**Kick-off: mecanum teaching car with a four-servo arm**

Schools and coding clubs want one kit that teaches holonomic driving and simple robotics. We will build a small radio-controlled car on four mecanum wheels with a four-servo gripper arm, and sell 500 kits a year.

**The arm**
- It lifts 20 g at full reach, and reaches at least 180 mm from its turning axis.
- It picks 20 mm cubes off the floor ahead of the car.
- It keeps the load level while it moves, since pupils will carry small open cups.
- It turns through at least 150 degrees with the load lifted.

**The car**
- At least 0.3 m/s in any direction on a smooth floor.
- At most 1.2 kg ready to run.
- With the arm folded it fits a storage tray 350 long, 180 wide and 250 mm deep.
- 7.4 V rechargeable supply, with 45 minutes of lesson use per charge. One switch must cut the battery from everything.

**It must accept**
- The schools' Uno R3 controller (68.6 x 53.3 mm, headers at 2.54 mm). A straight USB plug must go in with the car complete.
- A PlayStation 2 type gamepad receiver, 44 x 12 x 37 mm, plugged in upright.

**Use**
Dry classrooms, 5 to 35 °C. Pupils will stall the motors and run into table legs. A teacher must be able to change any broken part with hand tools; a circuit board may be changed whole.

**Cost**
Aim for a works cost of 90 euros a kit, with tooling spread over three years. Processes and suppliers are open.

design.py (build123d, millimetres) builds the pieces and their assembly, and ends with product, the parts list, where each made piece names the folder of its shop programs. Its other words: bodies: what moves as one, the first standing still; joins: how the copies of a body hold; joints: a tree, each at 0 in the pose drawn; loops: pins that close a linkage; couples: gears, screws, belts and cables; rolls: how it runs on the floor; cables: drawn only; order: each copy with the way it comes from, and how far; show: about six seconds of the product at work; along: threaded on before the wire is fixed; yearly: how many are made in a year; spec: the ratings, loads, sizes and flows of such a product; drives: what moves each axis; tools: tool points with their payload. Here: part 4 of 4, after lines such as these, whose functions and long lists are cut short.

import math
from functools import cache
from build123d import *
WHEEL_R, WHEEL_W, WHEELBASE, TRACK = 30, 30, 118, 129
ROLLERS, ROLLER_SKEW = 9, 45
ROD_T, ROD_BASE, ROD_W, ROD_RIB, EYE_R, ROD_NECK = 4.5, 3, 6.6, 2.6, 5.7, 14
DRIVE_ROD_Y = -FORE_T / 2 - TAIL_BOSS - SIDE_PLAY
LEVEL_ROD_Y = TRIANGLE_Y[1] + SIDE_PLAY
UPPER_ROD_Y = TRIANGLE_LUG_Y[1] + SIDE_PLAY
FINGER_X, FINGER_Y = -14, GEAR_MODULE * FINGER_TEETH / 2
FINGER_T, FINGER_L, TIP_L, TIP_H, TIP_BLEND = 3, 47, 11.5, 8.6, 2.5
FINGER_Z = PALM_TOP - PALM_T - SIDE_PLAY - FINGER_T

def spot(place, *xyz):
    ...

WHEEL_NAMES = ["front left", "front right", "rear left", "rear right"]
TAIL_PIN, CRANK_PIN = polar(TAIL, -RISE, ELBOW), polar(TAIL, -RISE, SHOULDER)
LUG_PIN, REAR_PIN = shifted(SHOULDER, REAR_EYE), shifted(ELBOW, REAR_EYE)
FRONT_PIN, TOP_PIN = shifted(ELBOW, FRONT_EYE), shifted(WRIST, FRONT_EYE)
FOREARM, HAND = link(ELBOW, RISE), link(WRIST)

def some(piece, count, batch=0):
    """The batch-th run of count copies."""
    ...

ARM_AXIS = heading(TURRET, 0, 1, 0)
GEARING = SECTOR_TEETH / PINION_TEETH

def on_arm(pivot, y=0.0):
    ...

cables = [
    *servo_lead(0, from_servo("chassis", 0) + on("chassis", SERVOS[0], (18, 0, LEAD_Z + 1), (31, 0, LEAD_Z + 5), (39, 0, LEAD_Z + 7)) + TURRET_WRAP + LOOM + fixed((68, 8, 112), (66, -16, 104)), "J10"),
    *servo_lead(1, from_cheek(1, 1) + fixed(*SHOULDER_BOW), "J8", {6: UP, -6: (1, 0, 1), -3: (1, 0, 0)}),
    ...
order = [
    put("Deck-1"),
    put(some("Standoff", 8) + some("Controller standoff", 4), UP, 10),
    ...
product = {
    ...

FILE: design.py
    "loops": [
        {"between": ["drive rod", "forearm"], "at": on_arm(TAIL_PIN, DRIVE_ROD_Y - ROD_T / 2), "axis": ARM_AXIS},
        {"between": ["levelling rod", "triangle"], "at": on_arm(REAR_PIN, LEVEL_ROD_Y + ROD_T / 2), "axis": ARM_AXIS},
        {"between": ["upper rod", "wrist"], "at": on_arm(TOP_PIN, UPPER_ROD_Y + ROD_T / 2), "axis": ARM_AXIS},
    ],
    "couples": [
        {"follows": "left finger", "drive": "grip", "ratio": 1 / GEARING, "between": ["Sector-1", "Pinion-1"]},
        {"follows": "right finger", "drive": "left finger", "ratio": -1, "between": ["Right finger-1", "Left finger-1"]},
    ],
    "drives": [  # peak is the stall torque, of which the fuse's resistance takes about a sixth; rated is a quarter to a third of it. With 20 g at the floor, the shoulder holds 0.07 N m for the seconds of a pick, and the elbow 0.04 at most
        *[{"joint": f"{name} wheel", "by": [f"Gearbox-{w + 1}", f"Wheel shaft-{w + 1}"], "rated": 0.02, "peak": 0.078, "speed": 1200} for w, name in enumerate(WHEEL_NAMES)],
        *[{"joint": joint, "by": [f"Servo-{n + 1}", f"Servo output-{n + 1}"], "rated": 0.05, "peak": 0.15, "speed": 500} for n, joint in enumerate(("turret", "shoulder", "elbow", "grip"))],
    ],
    "tools": [{"on": "Wrist-1", "at": spot(HAND, FINGER_X - FINGER_L + TIP_L / 2, 0, FINGER_Z + TIP_H / 2), "payload_kg": 0.02}],
    "rolls": {"along": [-1, 0, 0], "wheels": [[f"{name} wheel", *some("Roller tyre", ROLLERS, w)] for w, name in enumerate(WHEEL_NAMES)]},
    "cables": cables,
    "order": order,
    "show": [
        {"move": {"roll": 120, "shoulder": -60, "elbow": -30, "grip": 25}, "seconds": 1.3},
        {"move": {"turret": 35, "shoulder": -138, "elbow": -93}, "seconds": 1.1},
        {"move": {"grip": 8}, "seconds": 0.4},
        {"move": {"shoulder": -60, "elbow": -30}, "seconds": 0.9},
        {"move": {"turret": -60}, "seconds": 0.8},
        {"move": {"shoulder": -138, "elbow": -93}, "seconds": 0.9},
        {"move": {"grip": 25}, "seconds": 0.3},
        {"move": {"roll": 0, "turret": 0, "shoulder": 0, "elbow": 0, "grip": 0}, "seconds": 1.4},
    ],
    "spec": {"grams": 900, "volts": 7.4, "size": [None, TRACK + WHEEL_W, None]},
}
